Hand-over after the visit to the online home-appliance brand.

They want a robot vacuum cleaner with lidar that also wipes hard floors. Their customers live in flats with hard floors, short rugs, pets and long hair. It sits in the middle of their range, so cost matters, but it must not look or feel cheap. They plan 500,000 a year.

Everything ships by courier, and returns eat their margin. Most returns today are for transit damage, hair-jammed cleaners and marked furniture. Owners must be able to empty, refill and clear hair at home without tools.

What they ask for:

- Passes between chair legs 400 mm apart and under furniture with 105 mm of room.
- No more than 4 kg.
- 2,100 Pa of suction, 33 W average draw and 1.3 hours on a charge.
- Travels at 0.25 m/s or more, and crosses door sills of 16 mm.
- Carries 0.3 kg of dust and water together.
- Cleans right up to skirting boards, and must not drop down stairs.
- Turns away from furniture at a push of less than 5 N.
- Wets the floor only while it is working, never while parked.

It has to use their existing dock. That gives 20 V at 1.2 A through two sprung contacts, one above the other, 38 and 58 mm above the floor. The dock sends out an infrared beacon.

Household appliance safety to IEC 60335-2-2 applies, so plastics around live parts must resist fire. Any laser must be class 1.

Processes and suppliers are open.

## Design

**What the height and the box decide**

A round body turns in its own space, provided that the driven axle crosses its centre. I take 350 mm diameter, which leaves room between chair legs even with bristles sticking out. The height goes to the lidar: the deck's skin lies at 77.3 mm, the beam at 81.5, and the cap ends at 94.5.

The lidar could stand in the centre, but the dust and water box wants that place. The box is 206 by 86 mm and has to lift out. Taking it out through the rear wall would cost me the dock contacts and the air outlet. So the box lifts up under a hinged lid, and the lidar stands 101.5 mm behind the centre, over the blower. That stack is tight: the blower's top is at 52.1 mm and the lidar's base starts at 55.

The main brush lies just ahead of the axle and throws dirt up a sloping throat into the box. The battery is four 18650 cells, 14.4 V and 3.2 Ah. Laid flat, the pack is 38 mm deep, but only about 32 mm is free between the brush's pivots and the castor. It stands on edge instead and takes 20.

**Wheels that follow the floor**

A gearmotor in line with each wheel would reach some 50 mm inward and shorten the brush. I put the motor ahead of the wheel, on the pivot of a swing arm, and make the arm the gear case. Four spur stages give 32/14 × (42/14)³ = 61.7:1. At 80 rpm a 70 mm tyre does 0.29 m/s, with the motor at 4,940 of its 6,000 rpm.

The peak I allow is 0.6 N m per wheel. That is 9.7 N mm at the motor, or about 15 with four meshes at 90 %. The motor stalls at 12 V ÷ 628 rad/s × 1.2 A = 23 N mm. The last gear sees 600 ÷ 12.6 = 48 N on its teeth, so its face is 5 mm wide where the other three large gears have 4. Gears are moulded acetal, on steel pins. The axle is headed steel in two sintered bushes.

A tension spring pulls a lever on the arm with 17 N, 35 mm above the pivot: 17 × 35 ÷ 59 = 10 N at the tyre. The robot weighs 35 N, of which the brush unit sets about 3 on the floor. Without the mop that leaves some 16 N for each wheel, more than the spring gives, so the arms rest on their stops and the body keeps its height. With the mop on, a stiff cloth can lift the body slightly off the stops; the springs then keep 10 N on each wheel, and cloth and castor share the rest. Over a hole the wheel drops by 27 degrees, meets a stop and trips a switch. Four downward sensors look for stairs.

The weight lies almost over the axle, which is good for grip and poor for balance. A castor carries the front. A small roller at the tail, 0.5 mm off the floor, limits rocking to 0.5 ÷ 160, or 0.2 degrees.

**Brushes and hair**

A fixed roller would lose the floor in a dip and dig into a rug. I hang the brush housing on two pivots, so that the roller rises by 6 mm and sinks by 2.3. Two skids set its bite at 1 mm. A thin silicone bellows joins the moving housing to the fixed throat. The motor drives through 7.25:1. Its stall torque of 52 N mm gives about 0.3 N m at the roller after losses, against the 0.25 I allow.

For hair, the guard unclips by its two tabs, and the roller swings down off a tapered square. No tool is needed.

A side brush at the front right reaches 75 mm from its axis, so its tips pass both the side and the nose by 4 mm.

**Air and water**

A bought brushless blower, 22 W and 2,100 Pa, draws through the filter, a grille in the bay's wall and a flat duct under itself. The air leaves through vents at the right rear.

A gravity drip would go on wetting the floor at the dock. A peristaltic pump pinches its tube and delivers only when it turns. Two outlets feed a trough in the mop plate, which overflows through eight holes on to the cloth.

**Lidar without rubbing contacts**

The head turns at 360 rpm, which is 28,000 turns in one charge. A slip ring would wear, so power crosses a 0.5 mm gap between two coils, and data pass through their middle by infrared. A round belt at 3:1 drives the head on one 6805 bearing. The ranging module is a bought class 1 unit.

**Bumper and parcel**

The bumper is the whole front half and moves 4 mm. Two steel leaves return it. Each has 0.25 N/mm and 2.4 mm of preload. A straight push trips the switches after about 2.2 mm, when the tips of their levers have moved 1.6, and there the leaves push back with 2 × 0.25 × 4.6 = 2.3 N. Eight ribs on the chassis stop it, so a knock does not pass through the switches or the guide pegs. Ribs under the lid hold the box down, and two pairs of magnets keep the lid shut with about 8 N. That is enough to turn the robot over, but not for a dropped parcel: there a moulded pulp cap, not drawn yet, must bear on the lid and hold it shut.

**Plastics, leads and assembly**

At this volume nearly all the plastic is injection moulded, with draft of 0.6 degrees on ribs and 1 on outside walls. Chassis, bottom cover, top shell and most drive housings are flame-retardant PC-ABS V0. The lid and rear panel are polished PC-ABS. The roller's core and blades are extruded, and the gaskets die-cut.

The main board lies over the battery with most of its sockets along its edges. Leads to the rear pass outboard of the wheels, because the box bay fills the middle. Wheel and brush leads have slack at their pivots.

Wheel arms, brush unit, lidar and the complete top are built aside. The top's key lead has a loop, so it plugs in while the top is still 70 mm up. Eight screws from below then close the body, and the bumper is lowered on and closed by a band under it. Brush unit, battery, bottom cover, side brush and mop follow from underneath. The battery comes out after four screws.

**Check against the brief**

- Width: met, 354 mm over the side brush against 400. On the diagonal its soft tips reach 222 mm from the centre, so they will stroke the legs when it turns between them.
- Height: met, 94.5 mm against 105, and 101.5 with the taller box that the payload asks for.
- Mass: met as drawn, 3.6 kg against 4. The taller body and two more sensors will add to it: to be weighed again.
- Suction: missed on hard floors, where the controller slows the blower. At full speed, met as the blower's rating; at the floor, to be tested. The duct narrows to about 410 mm² before an inlet of 616, and the vents facing the exhaust are small too. Their pressure loss is still to be worked out; if it is too high, both must be widened.
- Draw and run time: to be tested. 46 Wh ÷ 33 W = 1.4 h. But blower, brushes and wheels at rated load already take 30 W before motor losses and electronics, so with every motor at its rated load the draw passes 33 W and the run gets shorter. So the controller slows the blower on hard floors, which it knows by the brush motor's lower current. That costs suction there; how far it slows, the measured draw decides. The brand has yet to say whether 2,100 Pa counts on hard floors too; if so, the blower must give it for less power.
- Speed: met, 0.29 m/s against 0.25.
- Sills: likely missed, to be tested. The nose ramp is shaped for 18 mm, which I estimate to need 0.59 N m per wheel. That leaves almost nothing under the peak of 0.6. It also asks 590 ÷ 35 = 17 N of pull from a tyre that carries about 16 N at best and 10 with the mop on, so grip is as doubtful as torque. Deeper tyre lugs must hook on the sill, and a wider last gear and a motor current limit above 0.94 A allow a higher peak; all to be sized and tested at 16 mm.
- Payload: missed with ordinary dust. I estimate 205 ml of dust and 175 ml of water, which reach 0.3 kg only with heavy grit. Large homes will empty it often. Box and body must grow 7 mm taller, to 101.5 mm in all, still under 105, and the wall between dust and water must shift, so that the water gets all of the 115 ml or so gained. That makes 290 g, and 10 g of dust make up the 0.3 kg with nothing to spare: a full box is still to be weighed.
- Skirting: the brush passes the side by 4 mm; pick-up to be tested.
- Stairs: missed in reverse; forward, to be tested. All four sensors sit ahead of the axle, so in reverse only the map and the wheel-drop switches guard it: a weak spot. Two more sensors must look down behind the mop. Still to be worked out are their seats in the tail's ramp, room for their sockets on the board and the way of their leads past the wheels. The model doesn't have the changes for sills, payload, stairs, turret cover and hinge necks yet, and all five hold up its release.
- Bumper push: 2.3 N from the leaves, plus switches and friction; to be tested against 5 N.
- Marked furniture: missed at the turret. An edge 82 to 94 mm above the floor passes over bumper and lidar beam and meets the fixed turret cover, which has no switch. The cover must get one.
- Wetting only at work: missed in part. The pump stops the flow, but the soaked cloth still lies on the floor at the dock until the owner unclips the plate. So a thin waterproof mat, which the model lacks, must come in the box. It lies under dock and robot alike, so that the contacts still meet. Where the robot stops away from the dock, the cloth still wets the floor. That stays open: it takes a lift for the mop plate, still to be designed.
- Dock: contact heights met. The strips are centred at 38 and 58 mm, and each is 7 mm high and 78 wide. The beacon's receiver looks forward, so the robot has to turn round and back on without it; to be tested.
- Home care: met for box, filter, roller, mop and side brush. A screw would ask for a screwdriver, so the side brush's hub snaps into its shaft by a split peg. Each half of the peg bends by 0.25 mm at about 2.2 N in damp nylon, and its barb of 45 degrees makes that a pull of 2 × 2.2 × 1.5 = 6.6 N, or some 15 N when dry: easy by hand. Its hold on rugs is to be tested, and so is how long the roller runs in long hair before it jams.
- Appliance safety: to be tested. The side brush's gear case and the lidar's base hold motors, where plain PA6 or PC would have no stated fire grade. So both are PC-ABS V0, as are the lidar's rotor and hood around the ranger. Laser class: met by the bought module.
- Courier transit: to be tested. In use the open lid is the weak spot: 20 N on its edge puts 20 × 267 ÷ 138 = 39 MPa into the two hinge necks, and more on the inside of their curve, where PC-ABS bears about 54. They reach that at 23 N, which a leaning hand can exceed, so the necks must be made thicker before release.
- Cost: not costed. Parts, moulds and assembly must be priced at 500,000 a year, and the brand asked for its target.

design.py (build123d, millimetres) builds the pieces and their assembly, and ends with product, the parts list, where each made piece names the folder of its shop programs. Its other words: bodies: what moves as one, the first standing still; joins: how the copies of a body hold; joints: a tree, each at 0 in the pose drawn; after: joints that move first; stops: copies that meet at the end of a range; couples: gears, screws, belts and cables; followers: pushed along until they touch; rolls: how it runs on the floor; springs: their two ends; cables: drawn only; order: each copy with the way it comes from, and how far; show: about six seconds of the product at work; along: threaded on before the wire is fixed; bends: pressed aside as the other moves; limbs: a latch, tab or flap that bends as part of its piece; yearly: how many are made in a year; spec: the ratings, loads, sizes and flows of such a product; drives: what moves each axis; tools: tool points with their payload. Part 1 of 5:

FILE: design.py
"""Round robot vacuum and mop with a rear lidar turret. It drives toward +y; its right side is +x."""

import math
from functools import cache

from build123d import *


# Moulding
DRAFT = 0.6  # ribs, bosses and bores
SHOW_DRAFT = 1.0  # outside walls
WALL, SHELL, THIN = 3.0, 2.5, 2.0  # chassis; covers and ducts; small cases

# Thread-forming screws: (diameter, head diameter, head height), their pilot and clearance holes and their bosses
BIG, SMALL = (2.9, 5.5, 2.4), (2.2, 4.2, 1.8)
BIG_PILOT, BIG_CLEAR, BIG_BOSS = 2.3, 3.2, 6.0
SMALL_PILOT, SMALL_CLEAR, SMALL_BOSS = 1.75, 2.4, 4.6
BOARD_SCREW, BOARD_PILOT, SWITCH_SCREW, SWITCH_PILOT, SWITCH_BOSS = (2.6, 4.9, 2.2), 2.1, (1.7, 3.2, 1.4), 1.35, 3.6
PRESS = 0.06  # interference in plastic; tight() gives that of thin pins
LAND = 2.8  # how far a moulded seat is straight
PLAY, SLACK = 0.1, 0.2  # on the diameter of what turns on a steel pin: gears; hinges and castor
JOURNAL_PLAY = 0.2  # on the diameter of an acetal journal in a bronze bush
GATE_ROOM = 0.6  # room for what is left of a gate, beside a face that bears

# Skin
R = 175.0
HEIGHT = 94.5
SKIRT_Z = 21.5  # foot of the rear wall
SHOULDER_R, SHOULDER_Z = 174.1, 75.5
CREST_R, CREST_Z = 170.0, 80.0
LEDGE_R, SLOPE_R, LEDGE_Z, LIP_Z = 161.0, 165.0, 74.3, 72.7
RIM_WALL = SHELL
GAP, GAP_Y, GAP_SLANT = 6.0, 2.5, 18.0  # between bumper and body, at the ledge's edge
PANEL_R, PANEL_Z, PANEL_TOP = 160.5, 74.8, 77.3
PANEL_LEAD = 0.8  # chamfer under the edge, which leads the bumper's ledge in
SEAM_Y, SEAM = -96.0, 1.2
NOTCH_W, NOTCH_TIP, NOTCH_DEEP, NOTCH_WALL = 30.0, 25.0, 3.5, 1.6
TURRET_Y, TURRET_W, TURRET_STRETCH = -101.5, 80.0, 9.0  # the cap is a stadium
TURRET_RING, TURRET_OPENING, TURRET_RING_Z = 91.6, 93.0, 76.4
SLOT_TOP = 86.0
POST_W, POST_ANGLE = 6.0, 60.0  # the front posts, from straight ahead
PILL_Y, PILL_W, PILL_L, PILL_GAP = 126.0, 19.4, 35.6, 0.5
STRIP_L, STRIP_W, STRIP_T, STRIP_Z = 78.0, 7.0, 0.5, (38.0, 58.0)
STRIP_TAB, STRIP_BEND, STRIP_FOLD = 4.0, 1.0, 2.4
VENT_X, VENT_Z, VENT_PITCH, VENT_H, VENT_ROWS, VENT_COLUMNS = (94.0, 130.0), 28.0, 4.5, 2.2, 5, 3
FRONT_WINDOW, SIDE_WINDOW = (84.0, 15.0), (12.0, 26.0)
WINDOW_Z, SIDE_WINDOW_Y, WINDOW_LAP, WINDOW_T = 51.0, 33.0, 2.5, 1.2

# Top shell and lid hinges
DECK_Z, DECK_TOP = 70.0, 72.5
FRONT_R = 166.0  # deck and chassis behind the bumper
COLUMNS = [(s * x, y) for x, y in ((30, 116), (157, 4), (140, -56), (16, -153)) for s in (1, -1)]
COLUMN_TOP, COLUMN_D, COLUMN_BORE = 60.0, 9.4, 6.0
PANEL_BOSSES = [(s * x, y) for x, y in ((98, -108), (56, -136)) for s in (1, -1)]
PANEL_BOSS_Z = 69.0
DECK_RIBS = [(60, 60, 46, 152), (100, 100, 46, 128), (60, 130, 96, 96), (56, 143, -74, -74), (112, 112, -116, -74), (0, 60, -150, -150)]  # x from, to, y from, to
HINGE_X, HINGE_Y, HINGE_Z, HINGE_T, HINGE_PIN = 74.5, -106.0, 71.0, 18.0, (3.0, 30.0)
NECK_R, NECK_W, HINGE_EYE, HINGE_TAIL, HINGE_PAD = 12.5, 4.8, 3.0, 24.0, (34.0, 40.0, 2.0)
GUSSET = (29.0, 3.2)  # between neck and pad: its reach from the pin, and its thickness
LID_OPEN = 95.0  # past centre, so its weight holds it open
LID_MAGNET, LID_MAGNETS = (6.0, 2.0), [(s * 42, 138) for s in (1, -1)]  # two pairs, 8 N: three times the lid and a full box upside down
KEY_Z, KEY_PITCH, KEY_BOSS_X, KEY_BOARD, TRUNNION = 65.5, 18.0, 18.5, (46.0, 48.0, 4.0), 4.0  # the board: width, length, set-back
KEY_H, KEY_GAP, KEY_TRAVEL, KEY_ROCK = 5.0, 0.15, 0.25, 2.3
BOARD_T = 1.6

# Bumper
BUMP = 4.0
BUMPER_Z, BAND_R = 21.2, (167.0, 161.5)  # the band's inner edge, at the sides and at the front
BUMPER_PEG, BUMPER_PEG_X, BUMPER_PEG_R = 3.0, 80.0, 162.7
BAND_SCREW_R, BAND_SCREW_ANGLES = 172.6, (22, 60, 120, 158)
LEAF_T, LEAF_W, LEAF_L, LEAF_BEND, LEAF_FOOT, LEAF_AT = 0.3, 9.0, 36.0, 1.8, 10.0, (24.0, 153.0)
LEAF_ROOT, LEAF_KINK, LEAF_FREE = 2.0, 2.5, 4.0  # the blade's kink: from the foot, as it sits, and how much further when free; 0.6 N each at rest
LEAF_FILLET = 1.4
# Buffers take every knock: (angle, the radius at which the rib starts). A hit from the side moves the bumper by BUMP_SIDE.
BUFFERS, BUMP_SIDE = [(12, 160.0), (46, 164.5), (68, 164.5), (86, 164.5)], 2.9
BUMP_SWITCH_ANGLE, BUMP_SWITCH_R, BUMP_SWITCH_TURN = 38.0, 161.8, 1.5
# The leaf levers lie on the bumper, pressed by BUMP_PRESET degrees. They trip at 7.5: after 1.6 mm, and 1.3 before the buffer under their tips.
# They bottom at 10.5, and beyond that the leaf bends.
BUMP_LEVER, BUMP_PRESET = 28.0, 4.2

# Chassis
BELLY, FLOOR = 10.0, 13.0
BELLY_R, STEP_R, RAMP_TOP, FRONT_WALL_Z = 150.0, 157.0, 19.2, 36.0
TUB_R, TUB_SPAN, FRONT_WALL_TOP, RIB = 168.0, (188, 164), 64.0, 2.4  # the span: start, angle
SIDE_RIBS = [(112, 112, -96, -56, 58), (125, 125, -96, -56, 56), (112, R, -56, -56, 58), (112, R, -96, -96, 54), (135.5, R, -39, -39, 58)]  # x from, to, y from, to, top
RIBS = [(-67, -67, -R, -50, 43), (-27, -27, -R, -50, 46), (86, 86, -96, -50, 47), (86, 112, -96, -96, 47), (-27, 16, -153, -153, 57), (-67, -27, -143, -143, 57), (86, 86, -R, -96, 21), (62, R, -122, -122, 21),
        (-92, -92, -R, -96, 26), (-R, -67, -122, -122, 26), (-112, -67, -96, -96, 26), (-67, -27, -72, -72, 44),
        (-106, -33, 116, 116, 53), (-76, -76, 105, R, 53), (-106, -106, 80, 116, 40), (-76, -48, 136, 136, 53), (58, 58, 53, 80, 53),
        *SIDE_RIBS, *((-x1, -x0, *rest) for x0, x1, *rest in SIDE_RIBS)]
BAY_X, BAY_REAR, BAY_FRONT = 104.0, -47.5, 41.5
CHAMBER_Y, KNEE_Z, SHELF_Z, SLOPE = -11.0, 24.0, 50.5, 64.0
THROAT_X, THROAT_Z = (-25.0, 45.0), (30.0, 44.0)
MOTOR_GAP_X, GUARD_GAP_Y = (-96.0, 51.0), 51.0
PACK, PACK_AT = (135.0, 20.0, 38.0), (-20.0, 92.0)  # four 18650 cells
PACK_ROOF, PACK_LEAD, PAD = 50.0, (14.0, 28.0), (120.0, 8.0, 1.5)
BOARD_Z = 56.0
BOARD_OUTLINE = [(-98, 48), (98, 48), (98, 108), (58, 145), (-58, 145), (-98, 108)]
BOARD_BOSSES = [(-78, 92, PACK_ROOF), (36, 92, PACK_ROOF), (-60, 53, SHELF_Z), (45, 53, SHELF_Z), (-13, 139, 33), (13, 139, 33)]  # x, y, foot
MODULE, MODULE_AT, SINK = (40.0, 36.0, 3.0), (-32.0, 74.0), (36.0, 32.0, 8.0)
# Sockets on the main board: x and y of the mouth, and the way it faces; None: down, from the underside
SOCKETS = {"fan": (97, 55, 0), "dock": (97, 66, 0), "lidar": (-97, 53, 180), "lidar motor": (-97, 60.3, 180), "pump": (-97, 67, 180), "speaker": (-97, 73, 180),
           "right drop": (97, 76.5, 0), "right wheel": (97, 87.5, 0), "right cliff": (97, 101, 0), "right bumper": (91, 113, 47), "right front cliff": (46, 144, 90),
           "left drop": (-97, 78.5, 180), "left wheel": (-97, 89, 180), "left cliff": (-97, 101, 180), "left bumper": (-91, 113, 133), "left front cliff": (-46, 144, 90),
           "wall": (83.5, 120, 47), "side brush": (70, 132.5, 47), "receiver": (0, 144, 90), "keys": (0, 74, 90), "brush": (-2, 56, None), "pack": (14, 66, None)}
COVER_X, COVER_Y = 108.0, 50.5
NOSE_R, SILL = (153.5, 166.5), 18.0  # the bottom cover's ramp, and the sill that it rides up
COVER_SCREWS, COVER_CUP, COVER_SEAT = [(-100, 98), (-58, 122), (80, 61), (50, 139)], 8.6, 13.0
CLIFF, CLIFF_LUG, CLIFF_SEAT = (16.0, 9.0), 13.0, 28.0
CLIFFS = [(113, 80, 180), (-120, 87, 180), (37, 142, -90), (-37, 142, -90)]  # x, y, the way the lug points
DOCK_SENSOR_AT, WALL_SENSOR_AT, SENSOR_SEAT = (0.0, 150.0), (157.0, 20.0), 44.0
SENSOR_PEG, DOCK_PEG, WALL_PEG = (2.0, 2.5), (12.0, 10.0), (0.0, 14.0)  # a peg aims each of the two; its place from the screw
SPEAKER_ANGLE, SPEAKER_R, SPEAKER_Z, SPEAKER_D = 230.0, 161.5, 41.0, 28.0  # behind the left vents

# Gear cases. A train is a list of stages (module, pinion's teeth, wheel's teeth)
SHIFT, BACKLASH, FACE = 0.3, 0.12, 4.0
GEAR_PIN, CASE_WALL, CASE_LID, PIN_BOSS, HUB, END_PLAY = (2.0, 14.0), 1.8, 2.2, 1.0, 0.4, 0.1
CASE_H, PIN_FOOT = 15.0, 1.2
SLIM_BOSS = 4.0  # the lid's boss over the smallest pinion, whose gate runs round it

# Drive wheels
TRACK, WHEEL_D, WHEEL_W, RIM_D, TREAD, LUGS = 235.0, 70.0, 18.0, 56.0, 2.0, 20
WHEEL_TRAIN = [(0.5, 14, 32), (0.5, 14, 42), (0.6, 14, 42), (0.6, 14, 42)]
ARM_X, PIVOT_Z, ARM_R, DROP = 127.5, 30.0, 15.5, 27.0
ARM_SCREWS = [(14.0, 12.2), (14.0, -12.2), (50.7, 14.2), (50.7, -14.2)]
SLEEVE_D, SLEEVE_L, STUB_D = 28.4, 6.0, 8.0
LEVER_L, LEVER_LEAN, LEVER_ROOT, LEVER_TIP = 36.0, 7.0, 9.0, 3.5
WELL_X, WELL_Y, TUNNEL_X, TUNNEL_Y, TUNNEL_TOP = (107.0, 128.0), (-37.0, 41.0), (127.1, 147.2), (-18.0, 76.0), 54.0
WHEEL_COVER_SCREWS = [(153.5, 52), (139, -26), (118, -44.5)]
SPRING_D, SPRING_WIRE, SPRING_COILS, SPRING_L, SPRING_FREE = 7.0, 0.8, 41, 74.0, 44.0  # 10 N at the tyre, and 6 N at full drop
AXLE_STEPS, AXLE_AF, AXLE_HEAD = (5.0, 4.0, 3.0), 8.0, 3.5
AXLE_FACE = 5.0  # the last wheel's teeth: 48 MPa at the peak of 0.6 N m
AXLE_BUSH, TIP_BUSH = (5.0, 9.0, 8.0), (3.0, 6.0, 4.0)
BUSH_STOP = 1.2  # the shoulder that a bush is pressed against; its far side takes the gear's thrust
BUSH_PRESS, BUSH_LAND = 0.09, 2.0  # the seat's draft uses that interference up 4 mm beyond its land
# Motors: can diameter, can length, nose diameter, nose height, shaft diameter, shaft length, thread, screws apart
WHEEL_MOTOR = (24.4, 30.8, 6.4, 1.7, 2.0, 8.5, 3.0, 17.0)  # size 370
SIDE_MOTOR = (24.4, 18.0, 6.4, 1.7, 2.0, 8.5, 2.0, 17.0)  # size 320
BRUSH_MOTOR = (27.7, 37.8, 10.0, 2.0, 2.3, 12.0, 2.5, 16.0)  # size 385
LIDAR_MOTOR = (32.0, 17.5, 6.2, 1.9, 2.0, 10.5, 2.5, 22.0)  # size 500
SWITCH, SWITCH_HOLES, SWITCH_HINGE, SWITCH_LIFT = (12.8, 6.5, 5.8), 6.5, (-5.4, 5.3), 12.5  # subminiature microswitch
DROP_LEVER = 10.8

# Castor and tail roller
CASTOR_Y, TRAIL, CASTOR_D, CASTOR_W, FORK_D, CASTOR_WELL = 132.0, 6.5, 22.0, 16.0, 41.0, 43.4
FORK_Z, FORK_TOP, THRUST_Z, CASTOR_ROOF, STEM_TOP = 9.0, 26.0, 30.0, 33.0, 40.0
STEM, CASTOR_PIN = (4.0, 17.0, 7.0, 1.6), (3.0, 32.0)  # the stem: diameter, length, head
CLIP_W, CLIP_T, CLIP_MOUTH, CLIP_SLIT = 6.6, 2.4, 2.5, 1.2  # two prongs that a roller's pin snaps into; it pulls out by hand for cleaning
TAIL_Y, TAIL_D, TAIL_W, TAIL_LIFT, TAIL_PIN = -160.0, 12.0, 10.0, 0.5, (3.0, 18.0)  # it runs clear of the floor, and lets the robot rock back by 0.2 degrees at most

# Main brush
ROLLER_Y, ROLLER_D, ROLLER_X, CORE_D, CORE_BORE = 20.0, 40.4, (-72.5, 95.5), 22.0, 10.6
BITE = 1.0  # blades and bristles bend by this much on the floor, on which the guard's skids ride
ROLLER_Z = ROLLER_D / 2 - BITE
HOUSING_X, HOUSING_Z, HOUSING_R, HOUSING_FLANGE, END_WALL = (-77.0, 99.4), 7.0, 23.6, 2.4, 3.4
FLOAT_Y, FLOAT_Z, FLOAT_X, FLOAT_D = 72.0, 17.0, (-24.0, 44.0), 6.0
FLOAT, SAG = 6.8, 2.5  # degrees: the roller rises by 6.1 and follows a dip by 2.3
BRUSH_TRAIN, BRUSH_LEAN, BRUSH_CASE_H = [(0.6, 16, 53), (0.7, 16, 35)], 18.0, 13.0
BRUSH_POSTS, BRUSH_LID_SCREWS = [(9.0, 35.5), (1.0, 13.0)], [(3.0, 15.0), (3.0, -15.0)]
BRUSH_BUSH, BRUSH_SQUARE, IDLE_BEARING, IDLE_PIN = (10.0, 14.0, 5.0), 7.0, (3.0, 7.0, 3.0), (3.0, 12.0)
BRUSH_GATE_D = 1.6  # the lid's pocket for the gate on the shaft's tip
SOCKET_DEEP, SOCKET_PLAY, SQUARE_TAPER = 8.0, 0.2, 5.0  # the square tapers, so that the roller swings down and off
LATCH_X, LATCH_W, LATCH_T, BARB, LATCH_Z = (-50.0, 72.0), 10.0, 1.4, 0.7, 18.0  # the arms bend by 1 % and let go at about 10 N each
LATCH_NOSE, GUARD_NOSE = 3.0, 2.2  # how far an arm reaches past its catch; the guard's stay clear of the brush motor
LIP_L, LIP_T, LIP_TAB, LIP_TABS, LIP_HEAD = 160.0, 1.5, 10.0, 7, (0.7, 1.4)  # the tabs' heads: how far they stand out, and their height
SKID_T, GRIP_X, GRIP_W, GRIP_L, GRIP_RECESS = 2.0, (-50.0, 20.0), 16.0, 7.0, (26.0, 17.0)  # the guard's skids and pull tabs, and the cover's finger recesses
GRIP_ROOT, GRIP_SLOPE = 2.0, 30.0  # the tabs turn up into the recesses, and lead a sill under the guard
BOOT_WALL, BOOT_FOLD, BOOT_FLANGE = 1.0, 4.4, 2.0
BOOT_SKIN = 0.5  # the fold's wall, in 20 Shore A: the housing floats on it by its own weight

# Side brush
SIDE_AT, SIDE_HEADING, SIDE_TOP = (104.0, 104.0), 163.0, 32.2  # heading: from the brush to its motor
SIDE_TRAIN = [(0.5, 14, 42), (0.5, 14, 50), (0.5, 16, 54)]
SIDE_R, SIDE_EARS, SIDE_LID_SCREWS = 16.4, [(23.0, 21.5), (23.0, -21.5)], [(-13.0, 0.0), (38.0, 15.5), (38.0, -15.5)]
SIDE_BUSH, SIDE_HEX, SIDE_CORE = (8.0, 12.0, 6.0), 6.0, 11.6
SIDE_SEAT_D = 4.4  # the ring in the hub that the shaft's end sits on; the shaft's gate lies outside it
SIDE_HOLE, SIDE_SNAP = (3.0, 4.0), (2.8, 0.35, 0.6)  # the hole in the shaft's end: diameter, depth; the hub's split peg: diameter, barb, slit
SIDE_HUB, SIDE_HUB_Z, SIDE_ARM, SIDE_REACH, SIDE_ARMS, SIDE_TURN = 24.0, (2.6, 9.7), 34.0, 75.0, 3, 20.0  # the tips pass the side and the nose by 4

# Dust and water box
BOX_X, BOX_RIM, SEAL_GAP, BOX_DIVIDE = 103.0, 68.0, 2.1, (-36.0, 15.0)
BOX_GATE, BOX_GATE_D = (-10.0, -30.0), 8.0  # the box's sprue, and the pocket for it in the bay's floor
OUTLET_X, OUTLET_Z, FILTER_T, FOAM_T, FOAM_W = (-16.0, 72.0), (24.0, 48.0), 10.0, 3.0, 3.0
SOFT_WEB, HATCH_FOAM, FILTER_FOAM = 2.0, (1.5, 0.4), (2.0, 0.5)  # thickness and squeeze; open-cell polyurethane, 5 kPa as squeezed
HASP_W, HASP_T, HASP_Z, HASP_BARB = 20.0, 1.2, 60.0, (13.0, 0.9, 3.0)  # the hatch's catch; the box's barb: width, reach, height
FLAP, FLAP_ROOT, FLAP_OPEN = (76.0, 26.0, 0.5), 6.0, 60.0  # non-return flap; some 50 Pa lift it
FILTER_GRIP = (24.0, 7.0, 2.0)
HATCH_Y, HATCH_Z, HATCH_EAR_X, HATCH_PIN, KNUCKLE, HATCH_OPEN = 20.0, 72.2, 35.0, (2.0, 16.0), 4.2, 168.0
HATCH_RIB, HANDLE_LEG = 1.2, (4.0, 3.0)  # the square rib that the open hatch rests on; a leg of the bail: width, thickness
HATCH_WEB, HATCH_RELIEF = 1.4, (4.8, 9.2)  # from the pins' axis: the web between the ears; the notch and the bevel that clear the bail's legs
FILL_AT, FILL_D, VALVE_AT, VALVE_D, VALVE_Z = (-72.0, -12.0), 16.0, (-86.0, -33.0), 9.0, 21.5
MAGNET, MAGNET_AT = (10.0, 3.0), (56.0, 33.5)  # 2.7 mT at the board's box sensor, which switches by 1.1
TOOL, TOOL_AT, TOOL_PEG = (54.0, 18.0, 3.0), (-72.0, 26.0), 5.0

# Fan, pump and mop
FAN_AT, FAN_D, FAN_H, FAN_INLET, FAN_LUG, SPOUT = (28.0, -104.0), 76.0, 20.0, 28.0, 45.0, (42.0, -24.0, 26.0)  # the spout: reach, offset, width
DUCT_X, PLENUM_Z, HOOD_Y, HOOD_Z, DUCT_SCREWS = (-24.0, 80.0), 23.0, -63.0, 52.0, [(-18, -84), (74, -84)]
PUMP_AT, PUMP_EARS, PUMP_SEAT = (-92.0, -106.0), 18.0, 27.0
DRIPS, NIPPLE = [(-102, -62), (102, -62)], (3.6, 1.4, 19.0)
MOP_R, MOP_Y, MOP_Z, MOP_LIP = 148.0, -52.0, 3.0, (2.0, 1.5)  # the lip ahead of the cloth: width, depth
MOP_RAMP, MOP_LAND = 35.0, 1.0  # the apron that leads a sill under the lip: its slope, and the land at each end
MOP_CLIPS = [(118.4, -75, 180), (-118.4, -75, 0), (0, -140, 90)]  # x, y, the side that the arm is on
CLOTH_T, CLOTH_R, CLOTH_Y = 3.5, 151.0, -54.3  # the whole plate squeezes it by 0.5; the wheels' springs leave it 4 to 5 N
TAPE, TAPE_AT = (84.0, 12.5, 1.0), [(-85, -61.5), (0, -61.5), (85, -61.5), (0, -122)]  # each half; the pairs lie in pockets of the plate
TROUGH_X, TROUGH_Y, SEEP, SEEP_XS = 112.0, -78.0, (1.5, 1.0), range(-105, 106, 30)  # the seep holes: bore, and a collar that the water must rise over

# Lidar
LIDAR_Z, LIDAR_WALL_Z, LIDAR_R, LOBE_R, LIDAR_MOTOR_X = 55.0, 66.0, 36.0, 17.5, -45.0
LIDAR_POSTS = [(sx * 30.5, sy * 35.0) for sx in (1, -1) for sy in (1, -1)]
LIDAR_BEARING, BEARING_Z, CRUSH = (25.0, 37.0, 7.0), 57.6, 0.09  # 6805; ribs centre both rings, and epoxy between the ribs holds them
BELT_Z, BELT_D, HEAD_PITCH_R, PULLEY_PITCH_R = 63.5, 1.5, 30.0, 10.0
TEETH, TEETH_R, TEETH_TOP = 15, 24.0, 61.5
HEAD_D, HEAD_Z, HEAD_TOP, HOOD_T, BEAM_Z, EYES = 62.0, 67.0, 89.5, 1.6, 81.5, [(-12.0, 7.0), (11.0, 11.0)]  # eyes: x, diameter
HEAD_POSTS, HEAD_POST_R, RANGER_Z, RANGER_SCREW_X = (90, 210, 330), 26.0, 71.5, 20.0
COIL_D, COIL_H, COIL_GAP, COIL_STEM = 16.0, 4.0, 0.5, 5.0  # power and data cross to the head without contact


def sin(degrees):
    return math.sin(math.radians(degrees))


def cos(degrees):
    return math.cos(math.radians(degrees))


def tan(degrees):
    return math.tan(math.radians(degrees))


def polar(radius, angle, about=(0, 0)):
    return about[0] + radius * cos(angle), about[1] + radius * sin(angle)


def tight(d):
    """The hole in plastic that a steel pin or bush is pressed into."""
    return d - min(PRESS, 0.01 * d)


def shafts(train):
    """How far each shaft of a train lies from its motor."""
    return [sum(m * (a + b) / 2 for m, a, b in train[:k]) for k in range(len(train) + 1)]


def ratio(train):
    return math.prod(b / a for _, a, b in train)


def wall_r(z):
    """The outside wall's radius at height z."""
    return R + (SHOULDER_R - R) * (z - SKIRT_Z) / (SHOULDER_Z - SKIRT_Z)


def slope_y(z, off=0.0):
    """The sloping roof of the brush chamber at height z; off moves it square to itself, toward the box."""
    return CHAMBER_Y + (z - KNEE_Z) / tan(SLOPE) - off / sin(SLOPE)


# Places that follow from the sizes
ARM_L = shafts(WHEEL_TRAIN)[-1]
ARM_RISE = math.degrees(math.asin((WHEEL_D / 2 - PIVOT_Z) / ARM_L))
PIVOT_Y = ARM_L * cos(ARM_RISE)
LEVER_X = ARM_X + CASE_H + CASE_LID / 2
SPRING_Y, SPRING_Z = polar(LEVER_L, 90 - LEVER_LEAN - ARM_RISE, (PIVOT_Y, PIVOT_Z))
SPRING_FRONT = SPRING_Y - LEVER_TIP
BUMPER_PEGS = [(s * BUMPER_PEG_X, math.sqrt(BUMPER_PEG_R**2 - BUMPER_PEG_X**2)) for s in (1, -1)]
BAND_SCREWS = [polar(BAND_SCREW_R, a) for a in BAND_SCREW_ANGLES]
TRUNNION_Z = KEY_Z + TRUNNION / 2 + 0.1
BRUSH_MOTOR_AT = polar(shafts(BRUSH_TRAIN)[-1], BRUSH_LEAN, (ROLLER_Y, ROLLER_Z))
HOUSING_OFF = -(ROLLER_Y - slope_y(ROLLER_Z)) * sin(SLOPE) + HOUSING_R
SIDE_MOTOR_AT = polar(shafts(SIDE_TRAIN)[-1], SIDE_HEADING, SIDE_AT)
BOX_REAR, BOX_FRONT, BOX_TOP = BAY_REAR + 1.9, BAY_FRONT - 1, BOX_RIM + THIN
FAN_Z = PLENUM_Z + SEAL_GAP
DUCT_FOOT, HATCH_UNDER = FLOOR + 1, BOX_TOP + HATCH_FOAM[0] - HATCH_FOAM[1]  # each on foam of 1.5
ARM_PLACES = [Plane((s * ARM_X, PIVOT_Y, PIVOT_Z), (0, -cos(ARM_RISE), sin(ARM_RISE)), (s, 0, 0)).location for s in (1, -1)]
BRUSH_PLACE = Plane((HOUSING_X[0], *BRUSH_MOTOR_AT), (0, -cos(BRUSH_LEAN), -sin(BRUSH_LEAN)), (-1, 0, 0)).location
SIDE_PLACE = Plane((*SIDE_MOTOR_AT, SIDE_TOP), (-cos(SIDE_HEADING), -sin(SIDE_HEADING), 0), (0, 0, -1)).location
LIDAR_PLACE = Pos(0, TURRET_Y, 0)
SPEAKER_PLACE = Rot(0, 0, SPEAKER_ANGLE) * Plane((SPEAKER_R, 0, SPEAKER_Z), (0, -1, 0), (-cos(DRAFT), 0, sin(DRAFT))).location


# ---------------------------------------------------------------- features that many pieces share

CUT, KEEP = Mode.SUBTRACT, Mode.INTERSECT


def outline(points, r=0.0):
    """A polygon. A third number at a point, or r, rounds that corner."""
    face = Face(Wire.make_polygon([(p[0], p[1], 0) for p in points]))
    for p in points:
        if radius := p[2] if len(p) > 2 else r:
            face = face.fillet_2d(radius, [face.vertices().sort_by_distance((p[0], p[1], 0))[0]])
    return face


def rect(x0, x1, y0, y1, r=0.0):
    return outline([(x0, y0), (x1, y0), (x1, y1), (x0, y1)], r)


def disc(d, at=(0, 0)):
    return Face(Wire.make_circle(d / 2, Plane((*at, 0))))


def square(across):
    return rect(-across / 2, across / 2, -across / 2, across / 2)


def hexagon(across):
    return outline([polar(across / 2 / cos(30), a) for a in range(0, 360, 60)])


def hull(*circles):
    """The outline stretched round circles (x, y, radius), listed anticlockwise."""
    pairs = list(zip(circles, circles[1:] + circles[:1]))
    ways = [math.degrees(math.atan2(b[1] - a[1], b[0] - a[0]) - math.acos((a[2] - b[2]) / math.dist(a[:2], b[:2]))) for a, b in pairs]
    edges = []
    for k, (a, b) in enumerate(pairs):
        turn = (ways[k] - ways[k - 1]) % 360
        edges.append(Edge.make_three_point_arc(*(polar(a[2], ways[k - 1] + turn * t, a) for t in (0, 0.5, 1))))
        edges.append(Edge.make_line(polar(a[2], ways[k], a), polar(b[2], ways[k], b)))
    return Face(Wire(edges))


def stadium(width, length, at=(0, 0)):
    reach = abs(length - width) / 2
    dx, dy = (0, reach) if length > width else (reach, 0)
    return hull(*((at[0] + s * dx, at[1] + s * dy, min(width, length) / 2) for s in (1, -1)))


def drafted(face, z0, z1, draft=DRAFT):
    """An outline at z0, extruded to z1 and narrowing on the way."""
    solid = Solid.extrude(face.face().moved(Pos(0, 0, z0)), (0, 0, z1 - z0))
    sides = [f for f in solid.faces() if abs(f.normal_at().Z) < 0.5]
    return solid.draft(sides, Plane((0, 0, z0), z_dir=(0, 0, z1 - z0)), draft) if draft else solid


def block(x0, x1, y0, y1, z0, z1, r=0.0, draft=DRAFT):
    return drafted(rect(*sorted((x0, x1)), *sorted((y0, y1)), r), z0, z1, draft)


def slab(x0, x1, y0, y1, z0, z1, r=0.0):
    return block(x0, x1, y0, y1, z0, z1, r, 0)


def rib(x0, x1, y0, y1, root, tip, thick):
    return block(x0 - thick / 2, x1 + thick / 2, y0 - thick / 2, y1 + thick / 2, root, tip)


def turned(points, at=(0, 0), start=0, angle=360):
    """A profile of (radius, z) revolved about the upright through at."""
    return Solid.revolve(Plane.XZ * outline(points), angle, Axis.Z).moved(Location((*at[:2], 0), (0, 0, start)))


def rod(d, z0, z1, at=(0, 0)):
    return turned([(0, z0), (d / 2, z0), (d / 2, z1), (0, z1)], at)


def tube(bore, d, z0, z1, at=(0, 0)):
    return turned([(bore / 2, z0), (d / 2, z0), (d / 2, z1), (bore / 2, z1)], at)


def boss(d, root, tip, at=(0, 0)):
    """A drafted post, or a core pin, d across at its tip."""
    return turned([(0, root), (d / 2 + abs(tip - root) * tan(DRAFT), root), (d / 2, tip), (0, tip)], at)


def bore(d, mouth, end, at=(0, 0), lead=0.3):
    """A hole with a lead-in chamfer at its mouth."""
    step = math.copysign(lead, end - mouth)
    return turned([(0, mouth), (d / 2 + lead, mouth), (d / 2, mouth + step), (d / 2, end), (0, end)], at)


def seat(d, mouth, end, at=(0, 0), land=LAND):
    """A moulded bore that grips: straight at its end, with draft and a lead-in toward its mouth."""
    way = math.copysign(1, end - mouth)
    wide = d / 2 + (abs(end - mouth) - land) * tan(DRAFT)
    return turned([(0, mouth), (wide + 0.3, mouth), (wide, mouth + 0.3 * way), (d / 2, end - land * way), (d / 2, end), (0, end)], at)


def pilot(d, mouth, end, at=(0, 0)):
    """A cored hole for a thread-forming screw, d across at one diameter's depth."""
    lead = math.copysign(0.3, end - mouth)
    r = lambda z: d / 2 + (d - abs(z - mouth)) * tan(DRAFT)
    return turned([(0, mouth), (r(mouth) + 0.3, mouth), (r(mouth + lead), mouth + lead), (r(end), end), (0, end)], at)


def spigot(d, root, tip, at=(0, 0), lead=0.3):
    """A pin with a lead-in chamfer at its tip."""
    return turned([(0, root), (d / 2, root), (d / 2, tip - math.copysign(lead, tip - root)), (d / 2 - lead, tip), (0, tip)], at)


def along_x(solid, y=0.0, z=0.0):
    """Lays a solid built along z along x: its x and y become y and z."""
    return Plane.YZ.shift_origin((0, y, z)).location * solid


def along_y(solid, x=0.0, z=0.0):
    """Lays a solid built along z along y: its x stays and its y becomes -z."""
    return Location((x, 0, z), (-90, 0, 0)) * solid


def side_view(points, x0, x1):
    """A profile of (y, z) extruded from x0 to x1."""
    return along_x(drafted(outline(points), x0, x1, 0))


def saddle(d, x0, x1, y, z, foot):
    """A half-round seat about a line along x, with a mouth that flares toward foot."""
    flare = abs(foot - z) * tan(3)
    return side_view([(y - d / 2, z), (y + d / 2, z), (y + d / 2 + flare, foot), (y - d / 2 - flare, foot)], x0, x1) + along_x(rod(d, x0, x1), y, z)


def pin_clip(d, x0, x1, y, z, root):
    """Two prongs that hang from root and close under a pin along x."""
    mouth, slit, tip = CLIP_MOUTH / 2, CLIP_SLIT / 2, z - d - 0.2
    barb = z - math.sqrt((d / 2) ** 2 - mouth**2)
    half = [(mouth + 0.7, tip), (mouth, barb - 0.3), (mouth, z), (slit + 0.1, z), (slit, min(z + 9, root - 1.5))]
    return block(x0, x1, y - CLIP_W / 2, y + CLIP_W / 2, root, tip).cut(side_view([(y + u, v) for u, v in half] + [(y - u, v) for u, v in half[::-1]], x0, x1), along_x(rod(d, x0, x1), y, z))


def both(*solids):
    """Features of the right side, and their mirror images on the left."""
    return [*solids, *(s.mirror(Plane.YZ) for s in solids)]


def spot(place, x, y, z=0.0):
    """Where a point of a placed unit lies in the product."""
    return tuple((place * Pos(x, y, z)).position)


def bent(start, heading, moves, thickness):
    """The edge view of a bent strip. Its middle runs from start by moves: a length, or (degrees to the left, radius of the middle)."""
    sides, at = ([], []), start
    for move in moves:
        if isinstance(move, tuple):
            turn, way = move[0], math.copysign(90, move[0])
            centre = polar(move[1], heading + way, at)
            marks = [(polar(move[1], heading - way + turn * t, centre), heading + turn * t) for t in (0, 0.5, 1)]
        else:
            marks = [(at, heading), (polar(move, heading, at), heading)]
        for edges, hand in zip(sides, (90, -90)):
            points = [polar(thickness / 2, h + hand, p) for p, h in marks]
            edges.append(Edge.make_line(*points) if len(points) == 2 else Edge.make_three_point_arc(*points))
        at, heading = marks[-1]
    ends = [Edge.make_line(sides[0][k] @ t, sides[1][k] @ t) for k, t in ((0, 0), (-1, 1))]
    return Face(Wire(sides[0] + sides[1] + ends))


@cache
def teeth(module, count, shift):
    """The outline of an involute spur gear, 20 degrees, with a tooth on +x."""
    pitch = module * count / 2
    base, root, tip = pitch * cos(20), pitch + module * (shift - 1.25), pitch + module * (shift + 1)
    involute = lambda r: math.tan(a := math.acos(min(base / r, 1))) - a
    half = lambda r: math.degrees((math.pi / 2 + 2 * shift * tan(20) - BACKLASH) / count + involute(pitch) - involute(r))
    low, edges = max(base, root), []
    for k in range(count):
        at, step = 360 * k / count, 360 / count
        for hand in (-1, 1):
            edges.append(Edge.make_three_point_arc(*(polar(r, at + hand * half(r)) for r in (root, (low + tip) / 2, tip))))
        edges.append(Edge.make_line(polar(tip, at - half(tip)), polar(tip, at + half(tip))))
        edges.append(Edge.make_line(polar(root, at + half(root)), polar(root, at + step - half(root))))
    return Face(Wire(edges))


# ---------------------------------------------------------------- skin


def rim(foot):
    """Wall, crest and ledge, as the bumper and the top shell share them."""
    return turned([(R, foot), (SHOULDER_R, SHOULDER_Z, 3), (CREST_R, CREST_Z, 1.2), (SLOPE_R, LEDGE_Z, 3), (LEDGE_R, LEDGE_Z), (LEDGE_R, LIP_Z),
                   (SLOPE_R + 1, LIP_Z), (CREST_R, CREST_Z - 3.2), (SHOULDER_R - RIM_WALL, SHOULDER_Z - 0.6), (R - RIM_WALL, foot)], start=90)


def half_of_body(way, z0, z1):
    """All that lies ahead of (1) or behind (-1) the slanted gaps."""
    edge = [(x, GAP_Y + way * GAP / 2 - (abs(x) - LEDGE_R) * tan(GAP_SLANT)) for x in (-200, -140, 140, 200)]
    return drafted(outline([*edge, (200, way * 200), (-200, way * 200)]), z0, z1, 0)


def turret_outline(width):
    return stadium(width, width + TURRET_STRETCH, (0, TURRET_Y))


def pill_outline(more):
    return stadium(PILL_W + 2 * more, PILL_L + 2 * more, (0, PILL_Y))


def notch_outline(more):
    """The finger notch from above, open toward the lid."""
    lean, rear = (NOTCH_W - NOTCH_TIP) / 2 / (SLOPE_R - LEDGE_R), LEDGE_R - 3
    return outline([(s * (NOTCH_TIP / 2 + more + lean * (SLOPE_R - y)), y) for s, y in ((-1, rear), (1, rear), (1, SLOPE_R + more), (-1, SLOPE_R + more))])


def peg_slot(x, y):
    """A vee that centres the bumper's peg at rest and lets it give way backward and sideways, so that no knock goes through it."""
    r = BUMPER_PEG / 2 + 0.2
    return hull((x, y - 0.2, r), (x - BUMP, y - 0.2 - BUMP, r), (x + BUMP, y - 0.2 - BUMP, r))


def through_wall(x0, x1, z0, z1, r):
    """An opening along y through the rear wall, wider outside."""
    start = math.sqrt((R - RIM_WALL) ** 2 - max(x0**2, x1**2)) - 3
    return along_y(block(x0, x1, -z1, -z0, -start, -R - 1, r, -DRAFT))


def strip_slots():
    x = STRIP_L / 2 - STRIP_T / 2
    return both(*(through_wall(x - 1.1, x + 0.8, z - STRIP_TAB / 2 - 0.1, z + STRIP_TAB / 2 + 0.1, 0) for z in STRIP_Z))


def vent_slots():
    pitch = (VENT_X[1] - VENT_X[0] + THIN) / VENT_COLUMNS
    return both(*(through_wall(VENT_X[0] + i * pitch, VENT_X[0] + (i + 1) * pitch - THIN, z - VENT_H / 2, z + VENT_H / 2, 0)
                  for i in range(VENT_COLUMNS) for z in (VENT_Z + k * VENT_PITCH for k in range(VENT_ROWS))))


@cache
def make_top_shell():
    with BuildPart() as shell:
        add(rim(SKIRT_Z))
        add(tube(2 * LEDGE_R, 2 * LEDGE_R + 4, DECK_Z, LIP_Z))
        add(half_of_body(-1, SKIRT_Z, HEIGHT), mode=KEEP)
        add([rod(2 * LEDGE_R + 2, DECK_Z, DECK_TOP), turned([(LEDGE_R, DECK_Z), (FRONT_R, DECK_Z), (FRONT_R, DECK_TOP), (LEDGE_R, DECK_TOP)], angle=180)])
        # under the deck: bosses, ribs, wells for the rear panel, hinge seats, magnet seats and the pill's saddles
        add([boss(BIG_BOSS, DECK_Z, COLUMN_TOP, at) for at in COLUMNS])
        add([boss(SMALL_BOSS + 4.4, DECK_Z, PANEL_BOSS_Z - THIN, at) for at in PANEL_BOSSES])
        add(both(boss(SMALL_BOSS, DECK_Z, KEY_Z, (KEY_BOSS_X, PILL_Y)),
                 block(PILL_W / 2 + 0.7, PILL_W / 2 + 3.1, PILL_Y - 4, PILL_Y + 4, DECK_Z, KEY_Z),
                 block(HINGE_X - HINGE_PIN[1] / 2 - 2.5, HINGE_X + HINGE_PIN[1] / 2 + 2.5, HINGE_Y - 3.5, HINGE_Y + 3.5, DECK_Z, HINGE_Z - 3.4)))
        add(both(*(rib(*run, DECK_Z, DECK_Z - 4.5, 1.5) for run in DECK_RIBS)))
        add(both(*(rib(x, x, HINGE_Y - 32, BAY_REAR - 6, DECK_Z, DECK_Z - 6, 1.8) for x in (HINGE_X + s * (HINGE_T / 2 + 1.4) for s in (1, -1)))))
        add([boss(LID_MAGNET[0] + 3, DECK_Z, DECK_Z - 1, at) for at in LID_MAGNETS])
        add([rod(LID_MAGNET[0] + 0.15, DECK_TOP - LID_MAGNET[1], DECK_TOP, at) for at in LID_MAGNETS], mode=CUT)
        add([pilot(BIG_PILOT, COLUMN_TOP, DECK_Z + 0.4, at) for at in COLUMNS], mode=CUT)
        add([boss(SMALL_BOSS + 0.4, DECK_TOP, PANEL_BOSS_Z, at) + rod(SMALL_CLEAR, KEY_Z, DECK_TOP, at) for at in PANEL_BOSSES], mode=CUT)
        add(both(pilot(SMALL_PILOT, KEY_Z, DECK_TOP - 1, (KEY_BOSS_X, PILL_Y)),
                 saddle(TRUNNION + 0.2, PILL_W / 2, PILL_W / 2 + 3.5, PILL_Y, TRUNNION_Z, KEY_Z),
                 saddle(HINGE_PIN[0] + SLACK, HINGE_X - HINGE_PIN[1] / 2 - 0.3, HINGE_X + HINGE_PIN[1] / 2 + 0.3, HINGE_Y, HINGE_Z, DECK_TOP + 0.2),
                 slab(*WELL_X, -15, 15, DECK_Z, DECK_Z + 1, 3)), mode=CUT)
        # openings for the box, the lidar head, the pill, the hinge necks, the bumper's pegs and its notch
        add([slab(-BAY_X - 0.6, BAY_X + 0.6, BAY_REAR - 0.4, BAY_FRONT + 0.2, DECK_Z, DECK_TOP, 2),
             rod(HEAD_D + 3, DECK_Z, DECK_TOP, (0, TURRET_Y)),
             drafted(pill_outline(PILL_GAP), DECK_Z, DECK_TOP, 0),
             *(rod(SMALL_BOSS + 1, DECK_Z, DECK_TOP, (x, TURRET_Y + y)) for x, y in LIDAR_POSTS),
             *(drafted(peg_slot(*at), DECK_Z, DECK_TOP, 0) for at in BUMPER_PEGS),
             slab(-NOTCH_W / 2 - NOTCH_WALL - BUMP - 1.5, NOTCH_W / 2 + NOTCH_WALL + BUMP + 1.5, LEDGE_R - BUMP - 2, R, DECK_Z, DECK_TOP, 2),
             *both(block(HINGE_X - HINGE_T / 2 - 0.3, HINGE_X + HINGE_T / 2 + 0.3, HINGE_Y - 8.5, HINGE_Y + NECK_R + NECK_W + 1.5, DECK_TOP, KEY_Z, draft=-DRAFT),
                   slab(HINGE_X - GUSSET[1] / 2 - 0.5, HINGE_X + GUSSET[1] / 2 + 0.5, HINGE_Y + NECK_R, HINGE_Y + GUSSET[0] + 0.5, DECK_Z, DECK_TOP))], mode=CUT)
        add(strip_slots() + vent_slots(), mode=CUT)
    return shell.part


def top_panel(way):
    """The glossy disc ahead of (1) or behind (-1) the seam."""
    with BuildPart() as panel:
        add(turned([(0, PANEL_Z), (PANEL_R - PANEL_LEAD, PANEL_Z), (PANEL_R, PANEL_Z + PANEL_LEAD), (PANEL_R, PANEL_TOP, 0.4), (0, PANEL_TOP)], start=-90 * way))
        add(slab(-R, R, SEAM_Y + way * SEAM / 2, way * R, DECK_Z, HEIGHT), mode=KEEP)
        add(drafted(turret_outline(TURRET_OPENING), PANEL_Z, PANEL_TOP, 0), mode=CUT)
    return panel.part


@cache
def make_lid():
    with BuildPart() as lid:
        add(top_panel(1))
        add(drafted(pill_outline(PILL_GAP), PANEL_Z, PANEL_TOP, 0), mode=CUT)
        # ribs that rest on the deck and frame the hinge pads
        add(turned([(152, PANEL_Z), (153.3, PANEL_Z), (153.2, DECK_TOP), (152.1, DECK_TOP)], start=-32, angle=244))
        add([block(-132, 132, y, y + 1.3, PANEL_Z, DECK_TOP + 0.4) for y in (48, 72)] + [block(-110, 110, 96, 97.3, PANEL_Z, DECK_TOP + 0.4)])
        add(both(block(112, 113.3, -88, 48.5, PANEL_Z, DECK_TOP + 0.4),
                 *(block(x, x + 1.2, SEAM_Y + 8, SEAM_Y + HINGE_PAD[1], PANEL_Z, PANEL_Z - 1.2) for x in (HINGE_X - HINGE_PAD[0] / 2 - 1.35, HINGE_X + HINGE_PAD[0] / 2 + 0.15))))
        # ribs that keep the box down in its bay, and the magnets' seats
        add([block(-25, 95, -37, -35.7, PANEL_Z, HATCH_UNDER + THIN + 0.3), block(-99.5, -98.2, -40, 10, PANEL_Z, BOX_TOP + 0.1), block(70, 98, 36, 37.3, PANEL_Z, BOX_TOP + 0.1)])
        add([tube(LID_MAGNET[0] + 0.15, LID_MAGNET[0] + 2.7, PANEL_Z - LID_MAGNET[1] + 0.2, PANEL_Z, at) for at in LID_MAGNETS])
    return lid.part


@cache
def make_rear_panel():
    with BuildPart() as panel:
        add(top_panel(-1))
        # bosses, a rib on the deck, and the ribs that hold the hinge pins down
        add([boss(SMALL_BOSS, PANEL_Z, PANEL_BOSS_Z, at) for at in PANEL_BOSSES])
        add(turned([(155, PANEL_Z), (156.3, PANEL_Z), (156.2, DECK_TOP), (155.1, DECK_TOP)], start=222, angle=96))
        add(both(*(block(HINGE_X + x - 0.7, HINGE_X + x + 0.7, HINGE_Y - 5, HINGE_Y + 5, PANEL_Z, DECK_TOP + 0.05) for x in (-HINGE_T / 2 - 3.4, HINGE_T / 2 + 3.4))))
        add([pilot(SMALL_PILOT, PANEL_BOSS_Z, PANEL_Z + 0.4, at) for at in PANEL_BOSSES], mode=CUT)
    return panel.part


@cache
def make_hinge_arm():
    """A gooseneck about z, the pin's axis; x points forward and y up. Its tail stops the open lid under the deck.
    The two necks reach PC-ABS's 54 MPa at 23 N on the lid's edge."""
    under, deck, outer = PANEL_Z - HINGE_Z, DECK_Z - HINGE_Z, NECK_R + NECK_W
    with BuildPart() as arm:
        with BuildSketch(mode=Mode.PRIVATE) as neck:
            Circle(outer)
            Circle(NECK_R, mode=CUT)
            Polygon((0, 0), polar(2 * outer, -LID_OPEN - 16), (2 * outer, -2 * outer), (2 * outer, under), (NECK_R - 2, under), align=None, mode=KEEP)
            with Locations(Rot(0, 0, -LID_OPEN)):
                Polygon((0, -NECK_W / 2), (NECK_R, deck - NECK_W), (outer, deck - NECK_W), (HINGE_TAIL, deck - SHELL), (HINGE_TAIL, deck), (NECK_R + 1, deck), (0, NECK_W / 2), align=None)
            Circle(HINGE_EYE)
        gusset = outline([(outer - 1.5, -5), (GUSSET[0], under - HINGE_PAD[2]), (GUSSET[0], under - 1), (outer - 1.5, under - 1)])
        for way in (1, -1):
            add([drafted(neck.sketch, 0, way * HINGE_T / 2), drafted(gusset, 0, way * GUSSET[1] / 2, 0), block(NECK_R, NECK_R + HINGE_PAD[1], under - HINGE_PAD[2], under, 0, way * HINGE_PAD[0] / 2)])
        add([seat(tight(HINGE_PIN[0]), way * HINGE_T / 2, 0) for way in (1, -1)], mode=CUT)
    return arm.part


@cache
def make_turret_cover():
    half, inner = TURRET_W / 2, TURRET_W / 2 - SHELL
    post = outline([(inner + 1, DECK_TOP), (half + 1.8, DECK_TOP), (half + 1.6, TURRET_RING_Z), (half + 0.15, SLOT_TOP), (inner + 0.05, SLOT_TOP)])
    post = Plane.XZ * drafted(post, -POST_W, POST_W, 0)
    halves = [post & block(x0, x1, -POST_W / 2, POST_W / 2, DECK_TOP, HEIGHT, draft=draft) for x0, x1, draft in ((0, half - 0.2, -DRAFT), (half - 0.4, R, DRAFT))]
    with BuildPart() as cover:
        add(drafted(turret_outline(TURRET_W), SLOT_TOP, HEIGHT, SHOW_DRAFT))
        fillet(cover.faces().sort_by(Axis.Z)[-1].edges(), 1.2)
        add(drafted(turret_outline(2 * inner), SLOT_TOP, HEIGHT - SHELL, SHOW_DRAFT), mode=CUT)
        add(drafted(turret_outline(TURRET_RING), DECK_TOP, TURRET_RING_Z, SHOW_DRAFT) - drafted(turret_outline(TURRET_W + 0.8), DECK_TOP, TURRET_RING_Z, -SHOW_DRAFT))
        for angle, end in ((-90, -1), (90 - POST_ANGLE, 1), (90 + POST_ANGLE, 1)):
            add([Location((0, TURRET_Y + end * TURRET_STRETCH / 2, 0), (0, 0, angle)) * side for side in halves])
        # bosses through the deck, for the lidar's screws
        add([boss(SMALL_BOSS + 0.6, DECK_TOP, DECK_Z + 0.1, (x, TURRET_Y + y)) for x, y in LIDAR_POSTS])
        add([pilot(SMALL_PILOT, DECK_Z + 0.1, TURRET_RING_Z - 1, (x, TURRET_Y + y)) for x, y in LIDAR_POSTS], mode=CUT)
    return cover.part

@cache
def make_button_pill():
    with BuildPart() as pill:
        add(drafted(pill_outline(0), TRUNNION_Z, PANEL_TOP))
        fillet(pill.faces().sort_by(Axis.Z)[-1].edges(), 0.6)
        # trunnions, and a stem over each switch
        add(along_x(rod(TRUNNION, -PILL_W / 2 - 3, PILL_W / 2 + 3), PILL_Y, TRUNNION_Z))
        add(drafted(pill_outline(-1.5), KEY_Z, PANEL_TOP - 1.6), mode=CUT)
        add([boss(2.4, PANEL_TOP - 1.6, KEY_Z + KEY_H + KEY_GAP, (0, PILL_Y + s * KEY_PITCH / 2)) for s in (1, -1)])
    return pill.part


def front_opening(more, draft):
    return along_y(drafted(stadium(FRONT_WINDOW[0] + 2 * more, FRONT_WINDOW[1] + 2 * more), R - 20, R + 1, draft), 0, WINDOW_Z)


def side_opening(more, draft):
    return along_x(drafted(stadium(SIDE_WINDOW[0] + 2 * more, SIDE_WINDOW[1] + 2 * more), R - 12, R + 1, draft), SIDE_WINDOW_Y, WINDOW_Z)


def wall_layer(inside, outside):
    """A layer of the outside wall, between two depths under its face."""
    return turned([(wall_r(z) - depth, z) for z, depth in ((SKIRT_Z, inside), (SKIRT_Z, outside), (SHOULDER_Z, outside), (SHOULDER_Z, inside))], start=-90)


@cache
def make_bumper():
    with BuildPart() as bumper:
        add(rim(BUMPER_Z).rotate(Axis.Z, 180))
        add(half_of_body(1, BUMPER_Z, HEIGHT), mode=KEEP)
        # the finger notch, a pocket that hangs in the ledge
        floor = LEDGE_Z - NOTCH_DEEP
        add(drafted(notch_outline(NOTCH_WALL), LEDGE_Z - 0.1, floor - NOTCH_WALL) - rod(2 * LEDGE_R, DECK_Z - WALL, HEIGHT))
        add(drafted(notch_outline(0), floor, CREST_Z, -DRAFT), mode=CUT)
        # guide pegs, screw ribs and windows
        add([spigot(BUMPER_PEG, LIP_Z, DECK_Z - 0.2, at) for at in BUMPER_PEGS])
        add([boss(SMALL_BOSS - 0.4, CREST_Z, BUMPER_Z, at) & turned([(LEDGE_R, BUMPER_Z), (R - 0.3, BUMPER_Z), (SHOULDER_R - 1, SHOULDER_Z - 0.5), (CREST_R, CREST_Z - 2), (LEDGE_R, LIP_Z)], start=-90) for at in BAND_SCREWS])
        add([pilot(SMALL_PILOT, BUMPER_Z, BUMPER_Z + 9, at) for at in BAND_SCREWS], mode=CUT)
        add([front_opening(0, -DRAFT), side_opening(0, -DRAFT)], mode=CUT)
    return bumper.part


def window(opening):
    """A pane that fills its opening, with a flange behind the wall.."""
    with BuildPart() as pane:
        add(wall_layer(RIM_WALL + WINDOW_T, RIM_WALL + 0.05) & opening(WINDOW_LAP, 0))
        add(wall_layer(RIM_WALL + 0.5, 0.4) & opening(-0.1, 0))
    return pane.part


@cache
def make_front_window():
    return window(front_opening)


@cache
def make_side_window():
    return window(side_opening)


@cache
def make_bumper_band():
    """The bumper's lower lip, under the chassis's ledge.."""
    with BuildPart() as band:
        add(turned([(0, BUMPER_Z), (R, BUMPER_Z), (R, RAMP_TOP, 0.8), (0, RAMP_TOP)], start=-90))
        with BuildSketch(Plane.XY.offset(RAMP_TOP)):
            with Locations((0, BAND_R[1] - BAND_R[0])):
                Circle(BAND_R[0])
            with Locations(SIDE_AT):  # clears the side brush's gear case
                Circle(SIDE_R + BUMP + 0.5)
        extrude(amount=THIN, mode=CUT)
        add(half_of_body(1, RAMP_TOP, BUMPER_Z), mode=KEEP)
        add([rod(SMALL_CLEAR, RAMP_TOP, BUMPER_Z, at) for at in BAND_SCREWS], mode=CUT)
    return band.part


STRIP_R = R + STRIP_T / 2  # of the strip's middle
STRIP_CORNER = STRIP_BEND + STRIP_T / 2
STRIP_ARC = math.degrees(math.asin((STRIP_L / 2 - STRIP_T / 2 - STRIP_CORNER) / (STRIP_R - STRIP_CORNER)))
STRIP_LEG = (RIM_WALL + STRIP_T + 0.2 - 2 * STRIP_CORNER * (1 - sin(STRIP_ARC))) / cos(STRIP_ARC)
STRIP_TAIL = math.radians(90 - STRIP_ARC) * STRIP_CORNER + STRIP_FOLD


@cache
def make_charging_strip(folded=True):
    """Follows the rear wall; its tabs pass through the wall and are folded over behind it."""
    tab = [STRIP_LEG, (STRIP_ARC - 90, STRIP_CORNER), STRIP_FOLD] if folded else [STRIP_LEG + STRIP_TAIL]
    with BuildPart() as strip:
        add(both(drafted(bent((0, -STRIP_R), 0, [(STRIP_ARC, STRIP_R), (90 - STRIP_ARC, STRIP_CORNER), *tab], STRIP_T), -STRIP_TAB / 2, STRIP_TAB / 2, 0)))
        face = drafted(bent(polar(STRIP_R, -90 - STRIP_ARC), -STRIP_ARC, [(2 * STRIP_ARC, STRIP_R)], STRIP_T), -STRIP_W / 2, STRIP_W / 2, 0)
        add(face & along_y(drafted(stadium(STRIP_L - 2, STRIP_W), -R - 2, -R + 10, 0)))
    return strip.part


LEAF_RISE = LEAF_BEND + LEAF_T + 1.5  # the blade's lower edge over the foot
LEAF_TIP = math.sqrt((wall_r(FRONT_WALL_Z + LEAF_RISE + LEAF_W / 2) - RIM_WALL + 0.2) ** 2 - (LEAF_AT[0] + LEAF_FOOT / 2 + LEAF_L) ** 2) - LEAF_AT[1]
LEAF_REACH = LEAF_TIP - (LEAF_L - LEAF_ROOT) * sin(LEAF_KINK)


@cache
def make_bumper_spring(hand=1):
    """A foot about the screw, and an upright blade whose tip presses on the bumper.."""
    half, corner = LEAF_FOOT / 2, LEAF_BEND + LEAF_T / 2
    blade = bent((0, LEAF_REACH - LEAF_T / 2), 0, [half + LEAF_ROOT, (LEAF_KINK, corner), LEAF_L], LEAF_T)
    shape = outline([(0, 1.45 - LEAF_RISE), (half, 1.45 - LEAF_RISE), (half, -LEAF_RISE, LEAF_FILLET), (half + LEAF_L, -LEAF_RISE, 1), (half + LEAF_L, -LEAF_RISE - LEAF_W, 1), (0, -LEAF_RISE - LEAF_W)])
    with BuildPart() as leaf:
        add(along_x(drafted(bent((-half, LEAF_T / 2), 0, [half + LEAF_REACH - LEAF_BEND - LEAF_T, (90, corner), LEAF_RISE + LEAF_W - LEAF_BEND - LEAF_T], LEAF_T), -half, half, 0)))
        add(drafted(blade, 0, HEIGHT, 0) & along_y(drafted(shape, 0, LEAF_TIP + 1, 0)))
        add(rod(BIG_CLEAR, 0, LEAF_T), mode=CUT)
        if hand < 0:
            mirror(about=Plane.YZ, mode=Mode.REPLACE)
    return leaf.part


# ---------------------------------------------------------------- chassis and bottom cover


def ramp_z(r):
    """The chassis's underside at radius r."""
    return BELLY + (r - BELLY_R) * (RAMP_TOP - BELLY) / (R - BELLY_R)


def well_outline(more):
    """A wheel's well and its arm's tunnel from above, on the right."""
    (x0, x1), (y0, y1), (t0, t1), (u0, u1) = WELL_X, WELL_Y, TUNNEL_X, TUNNEL_Y
    x0 -= min(more, 1)
    return outline([(x0, y0 - more), (x1 + more, y0 - more), (x1 + more, u0 - more), (t1 + more, u0 - more), (t1 + more, u1 + more, 4.5 + more),
                    (t0 - more, u1 + more), (t0 - more, y1 + more), (x0, y1 + more)])


def chamber(off, x, front, foot):
    """The room of the brush unit, grown by off."""
    knee, top = KNEE_Z + off * tan((90 - SLOPE) / 2), SHELF_Z + off
    return side_view([(CHAMBER_Y - off - 0.2, foot), (slope_y(knee, off), knee), (slope_y(top, off), top), (front, top), (front, foot)], -x, x)


def chamber_hollow():
    return chamber(0, R, R, 0) & block(-BAY_X - 0.2, BAY_X + 0.2, -R, GUARD_GAP_Y + 0.6, BELLY, SHELF_Z + 1)


def well_hollows():
    return both(drafted(well_outline(0), PIVOT_Z, BELLY))


def lead_notches():
    """For the pack's lead, and for the tube from the tank."""
    return [block(PACK_LEAD[0] - 5, PACK_LEAD[0] + 5, PACK_REAR - 1, PACK_AT[1], BELLY, PACK_LEAD[1] + 8), block(VALVE_AT[0] - 4, VALVE_AT[0] + 4, BAY_REAR - 4, BAY_REAR + 1, BELLY, VALVE_Z - 1)]


def castor_notch():
    """Cores out the web between the wells of castor and pack."""
    return block(-5.4, 5.4, PACK_AT[1] + PACK[1] / 2 + 0.8 + SHELL, CASTOR_Y, BELLY, CASTOR_ROOF - 0.8)


def pack_well(more, z0, z1):
    (x, y), (long, wide, _) = PACK_AT, PACK
    return block(x - long / 2 - 1 - more, x + long / 2 + 1 + more, y - wide / 2 - 0.8 - more, y + wide / 2 + 0.8 + more, z0, z1, 1 + more)


def cliff_place(x, y, way):
    return Location((x, y, 0), (0, 0, way))


def switch_place(hand):
    """A bumper switch on the front wall, its lever outward and toward the nose."""
    return Rot(0, 0, hand * (BUMP_SWITCH_ANGLE - 90)) * Location((0, BUMP_SWITCH_R, FRONT_WALL_Z), (0, 0, hand * BUMP_SWITCH_TURN))


def switch_pin(hand=1):
    """Locates a switch by the hole under its lever's tip; a screw takes the other hole."""
    return spigot(1.95, 0, SWITCH[2] - 0.6, (hand * SWITCH_HOLES / 2, 0))
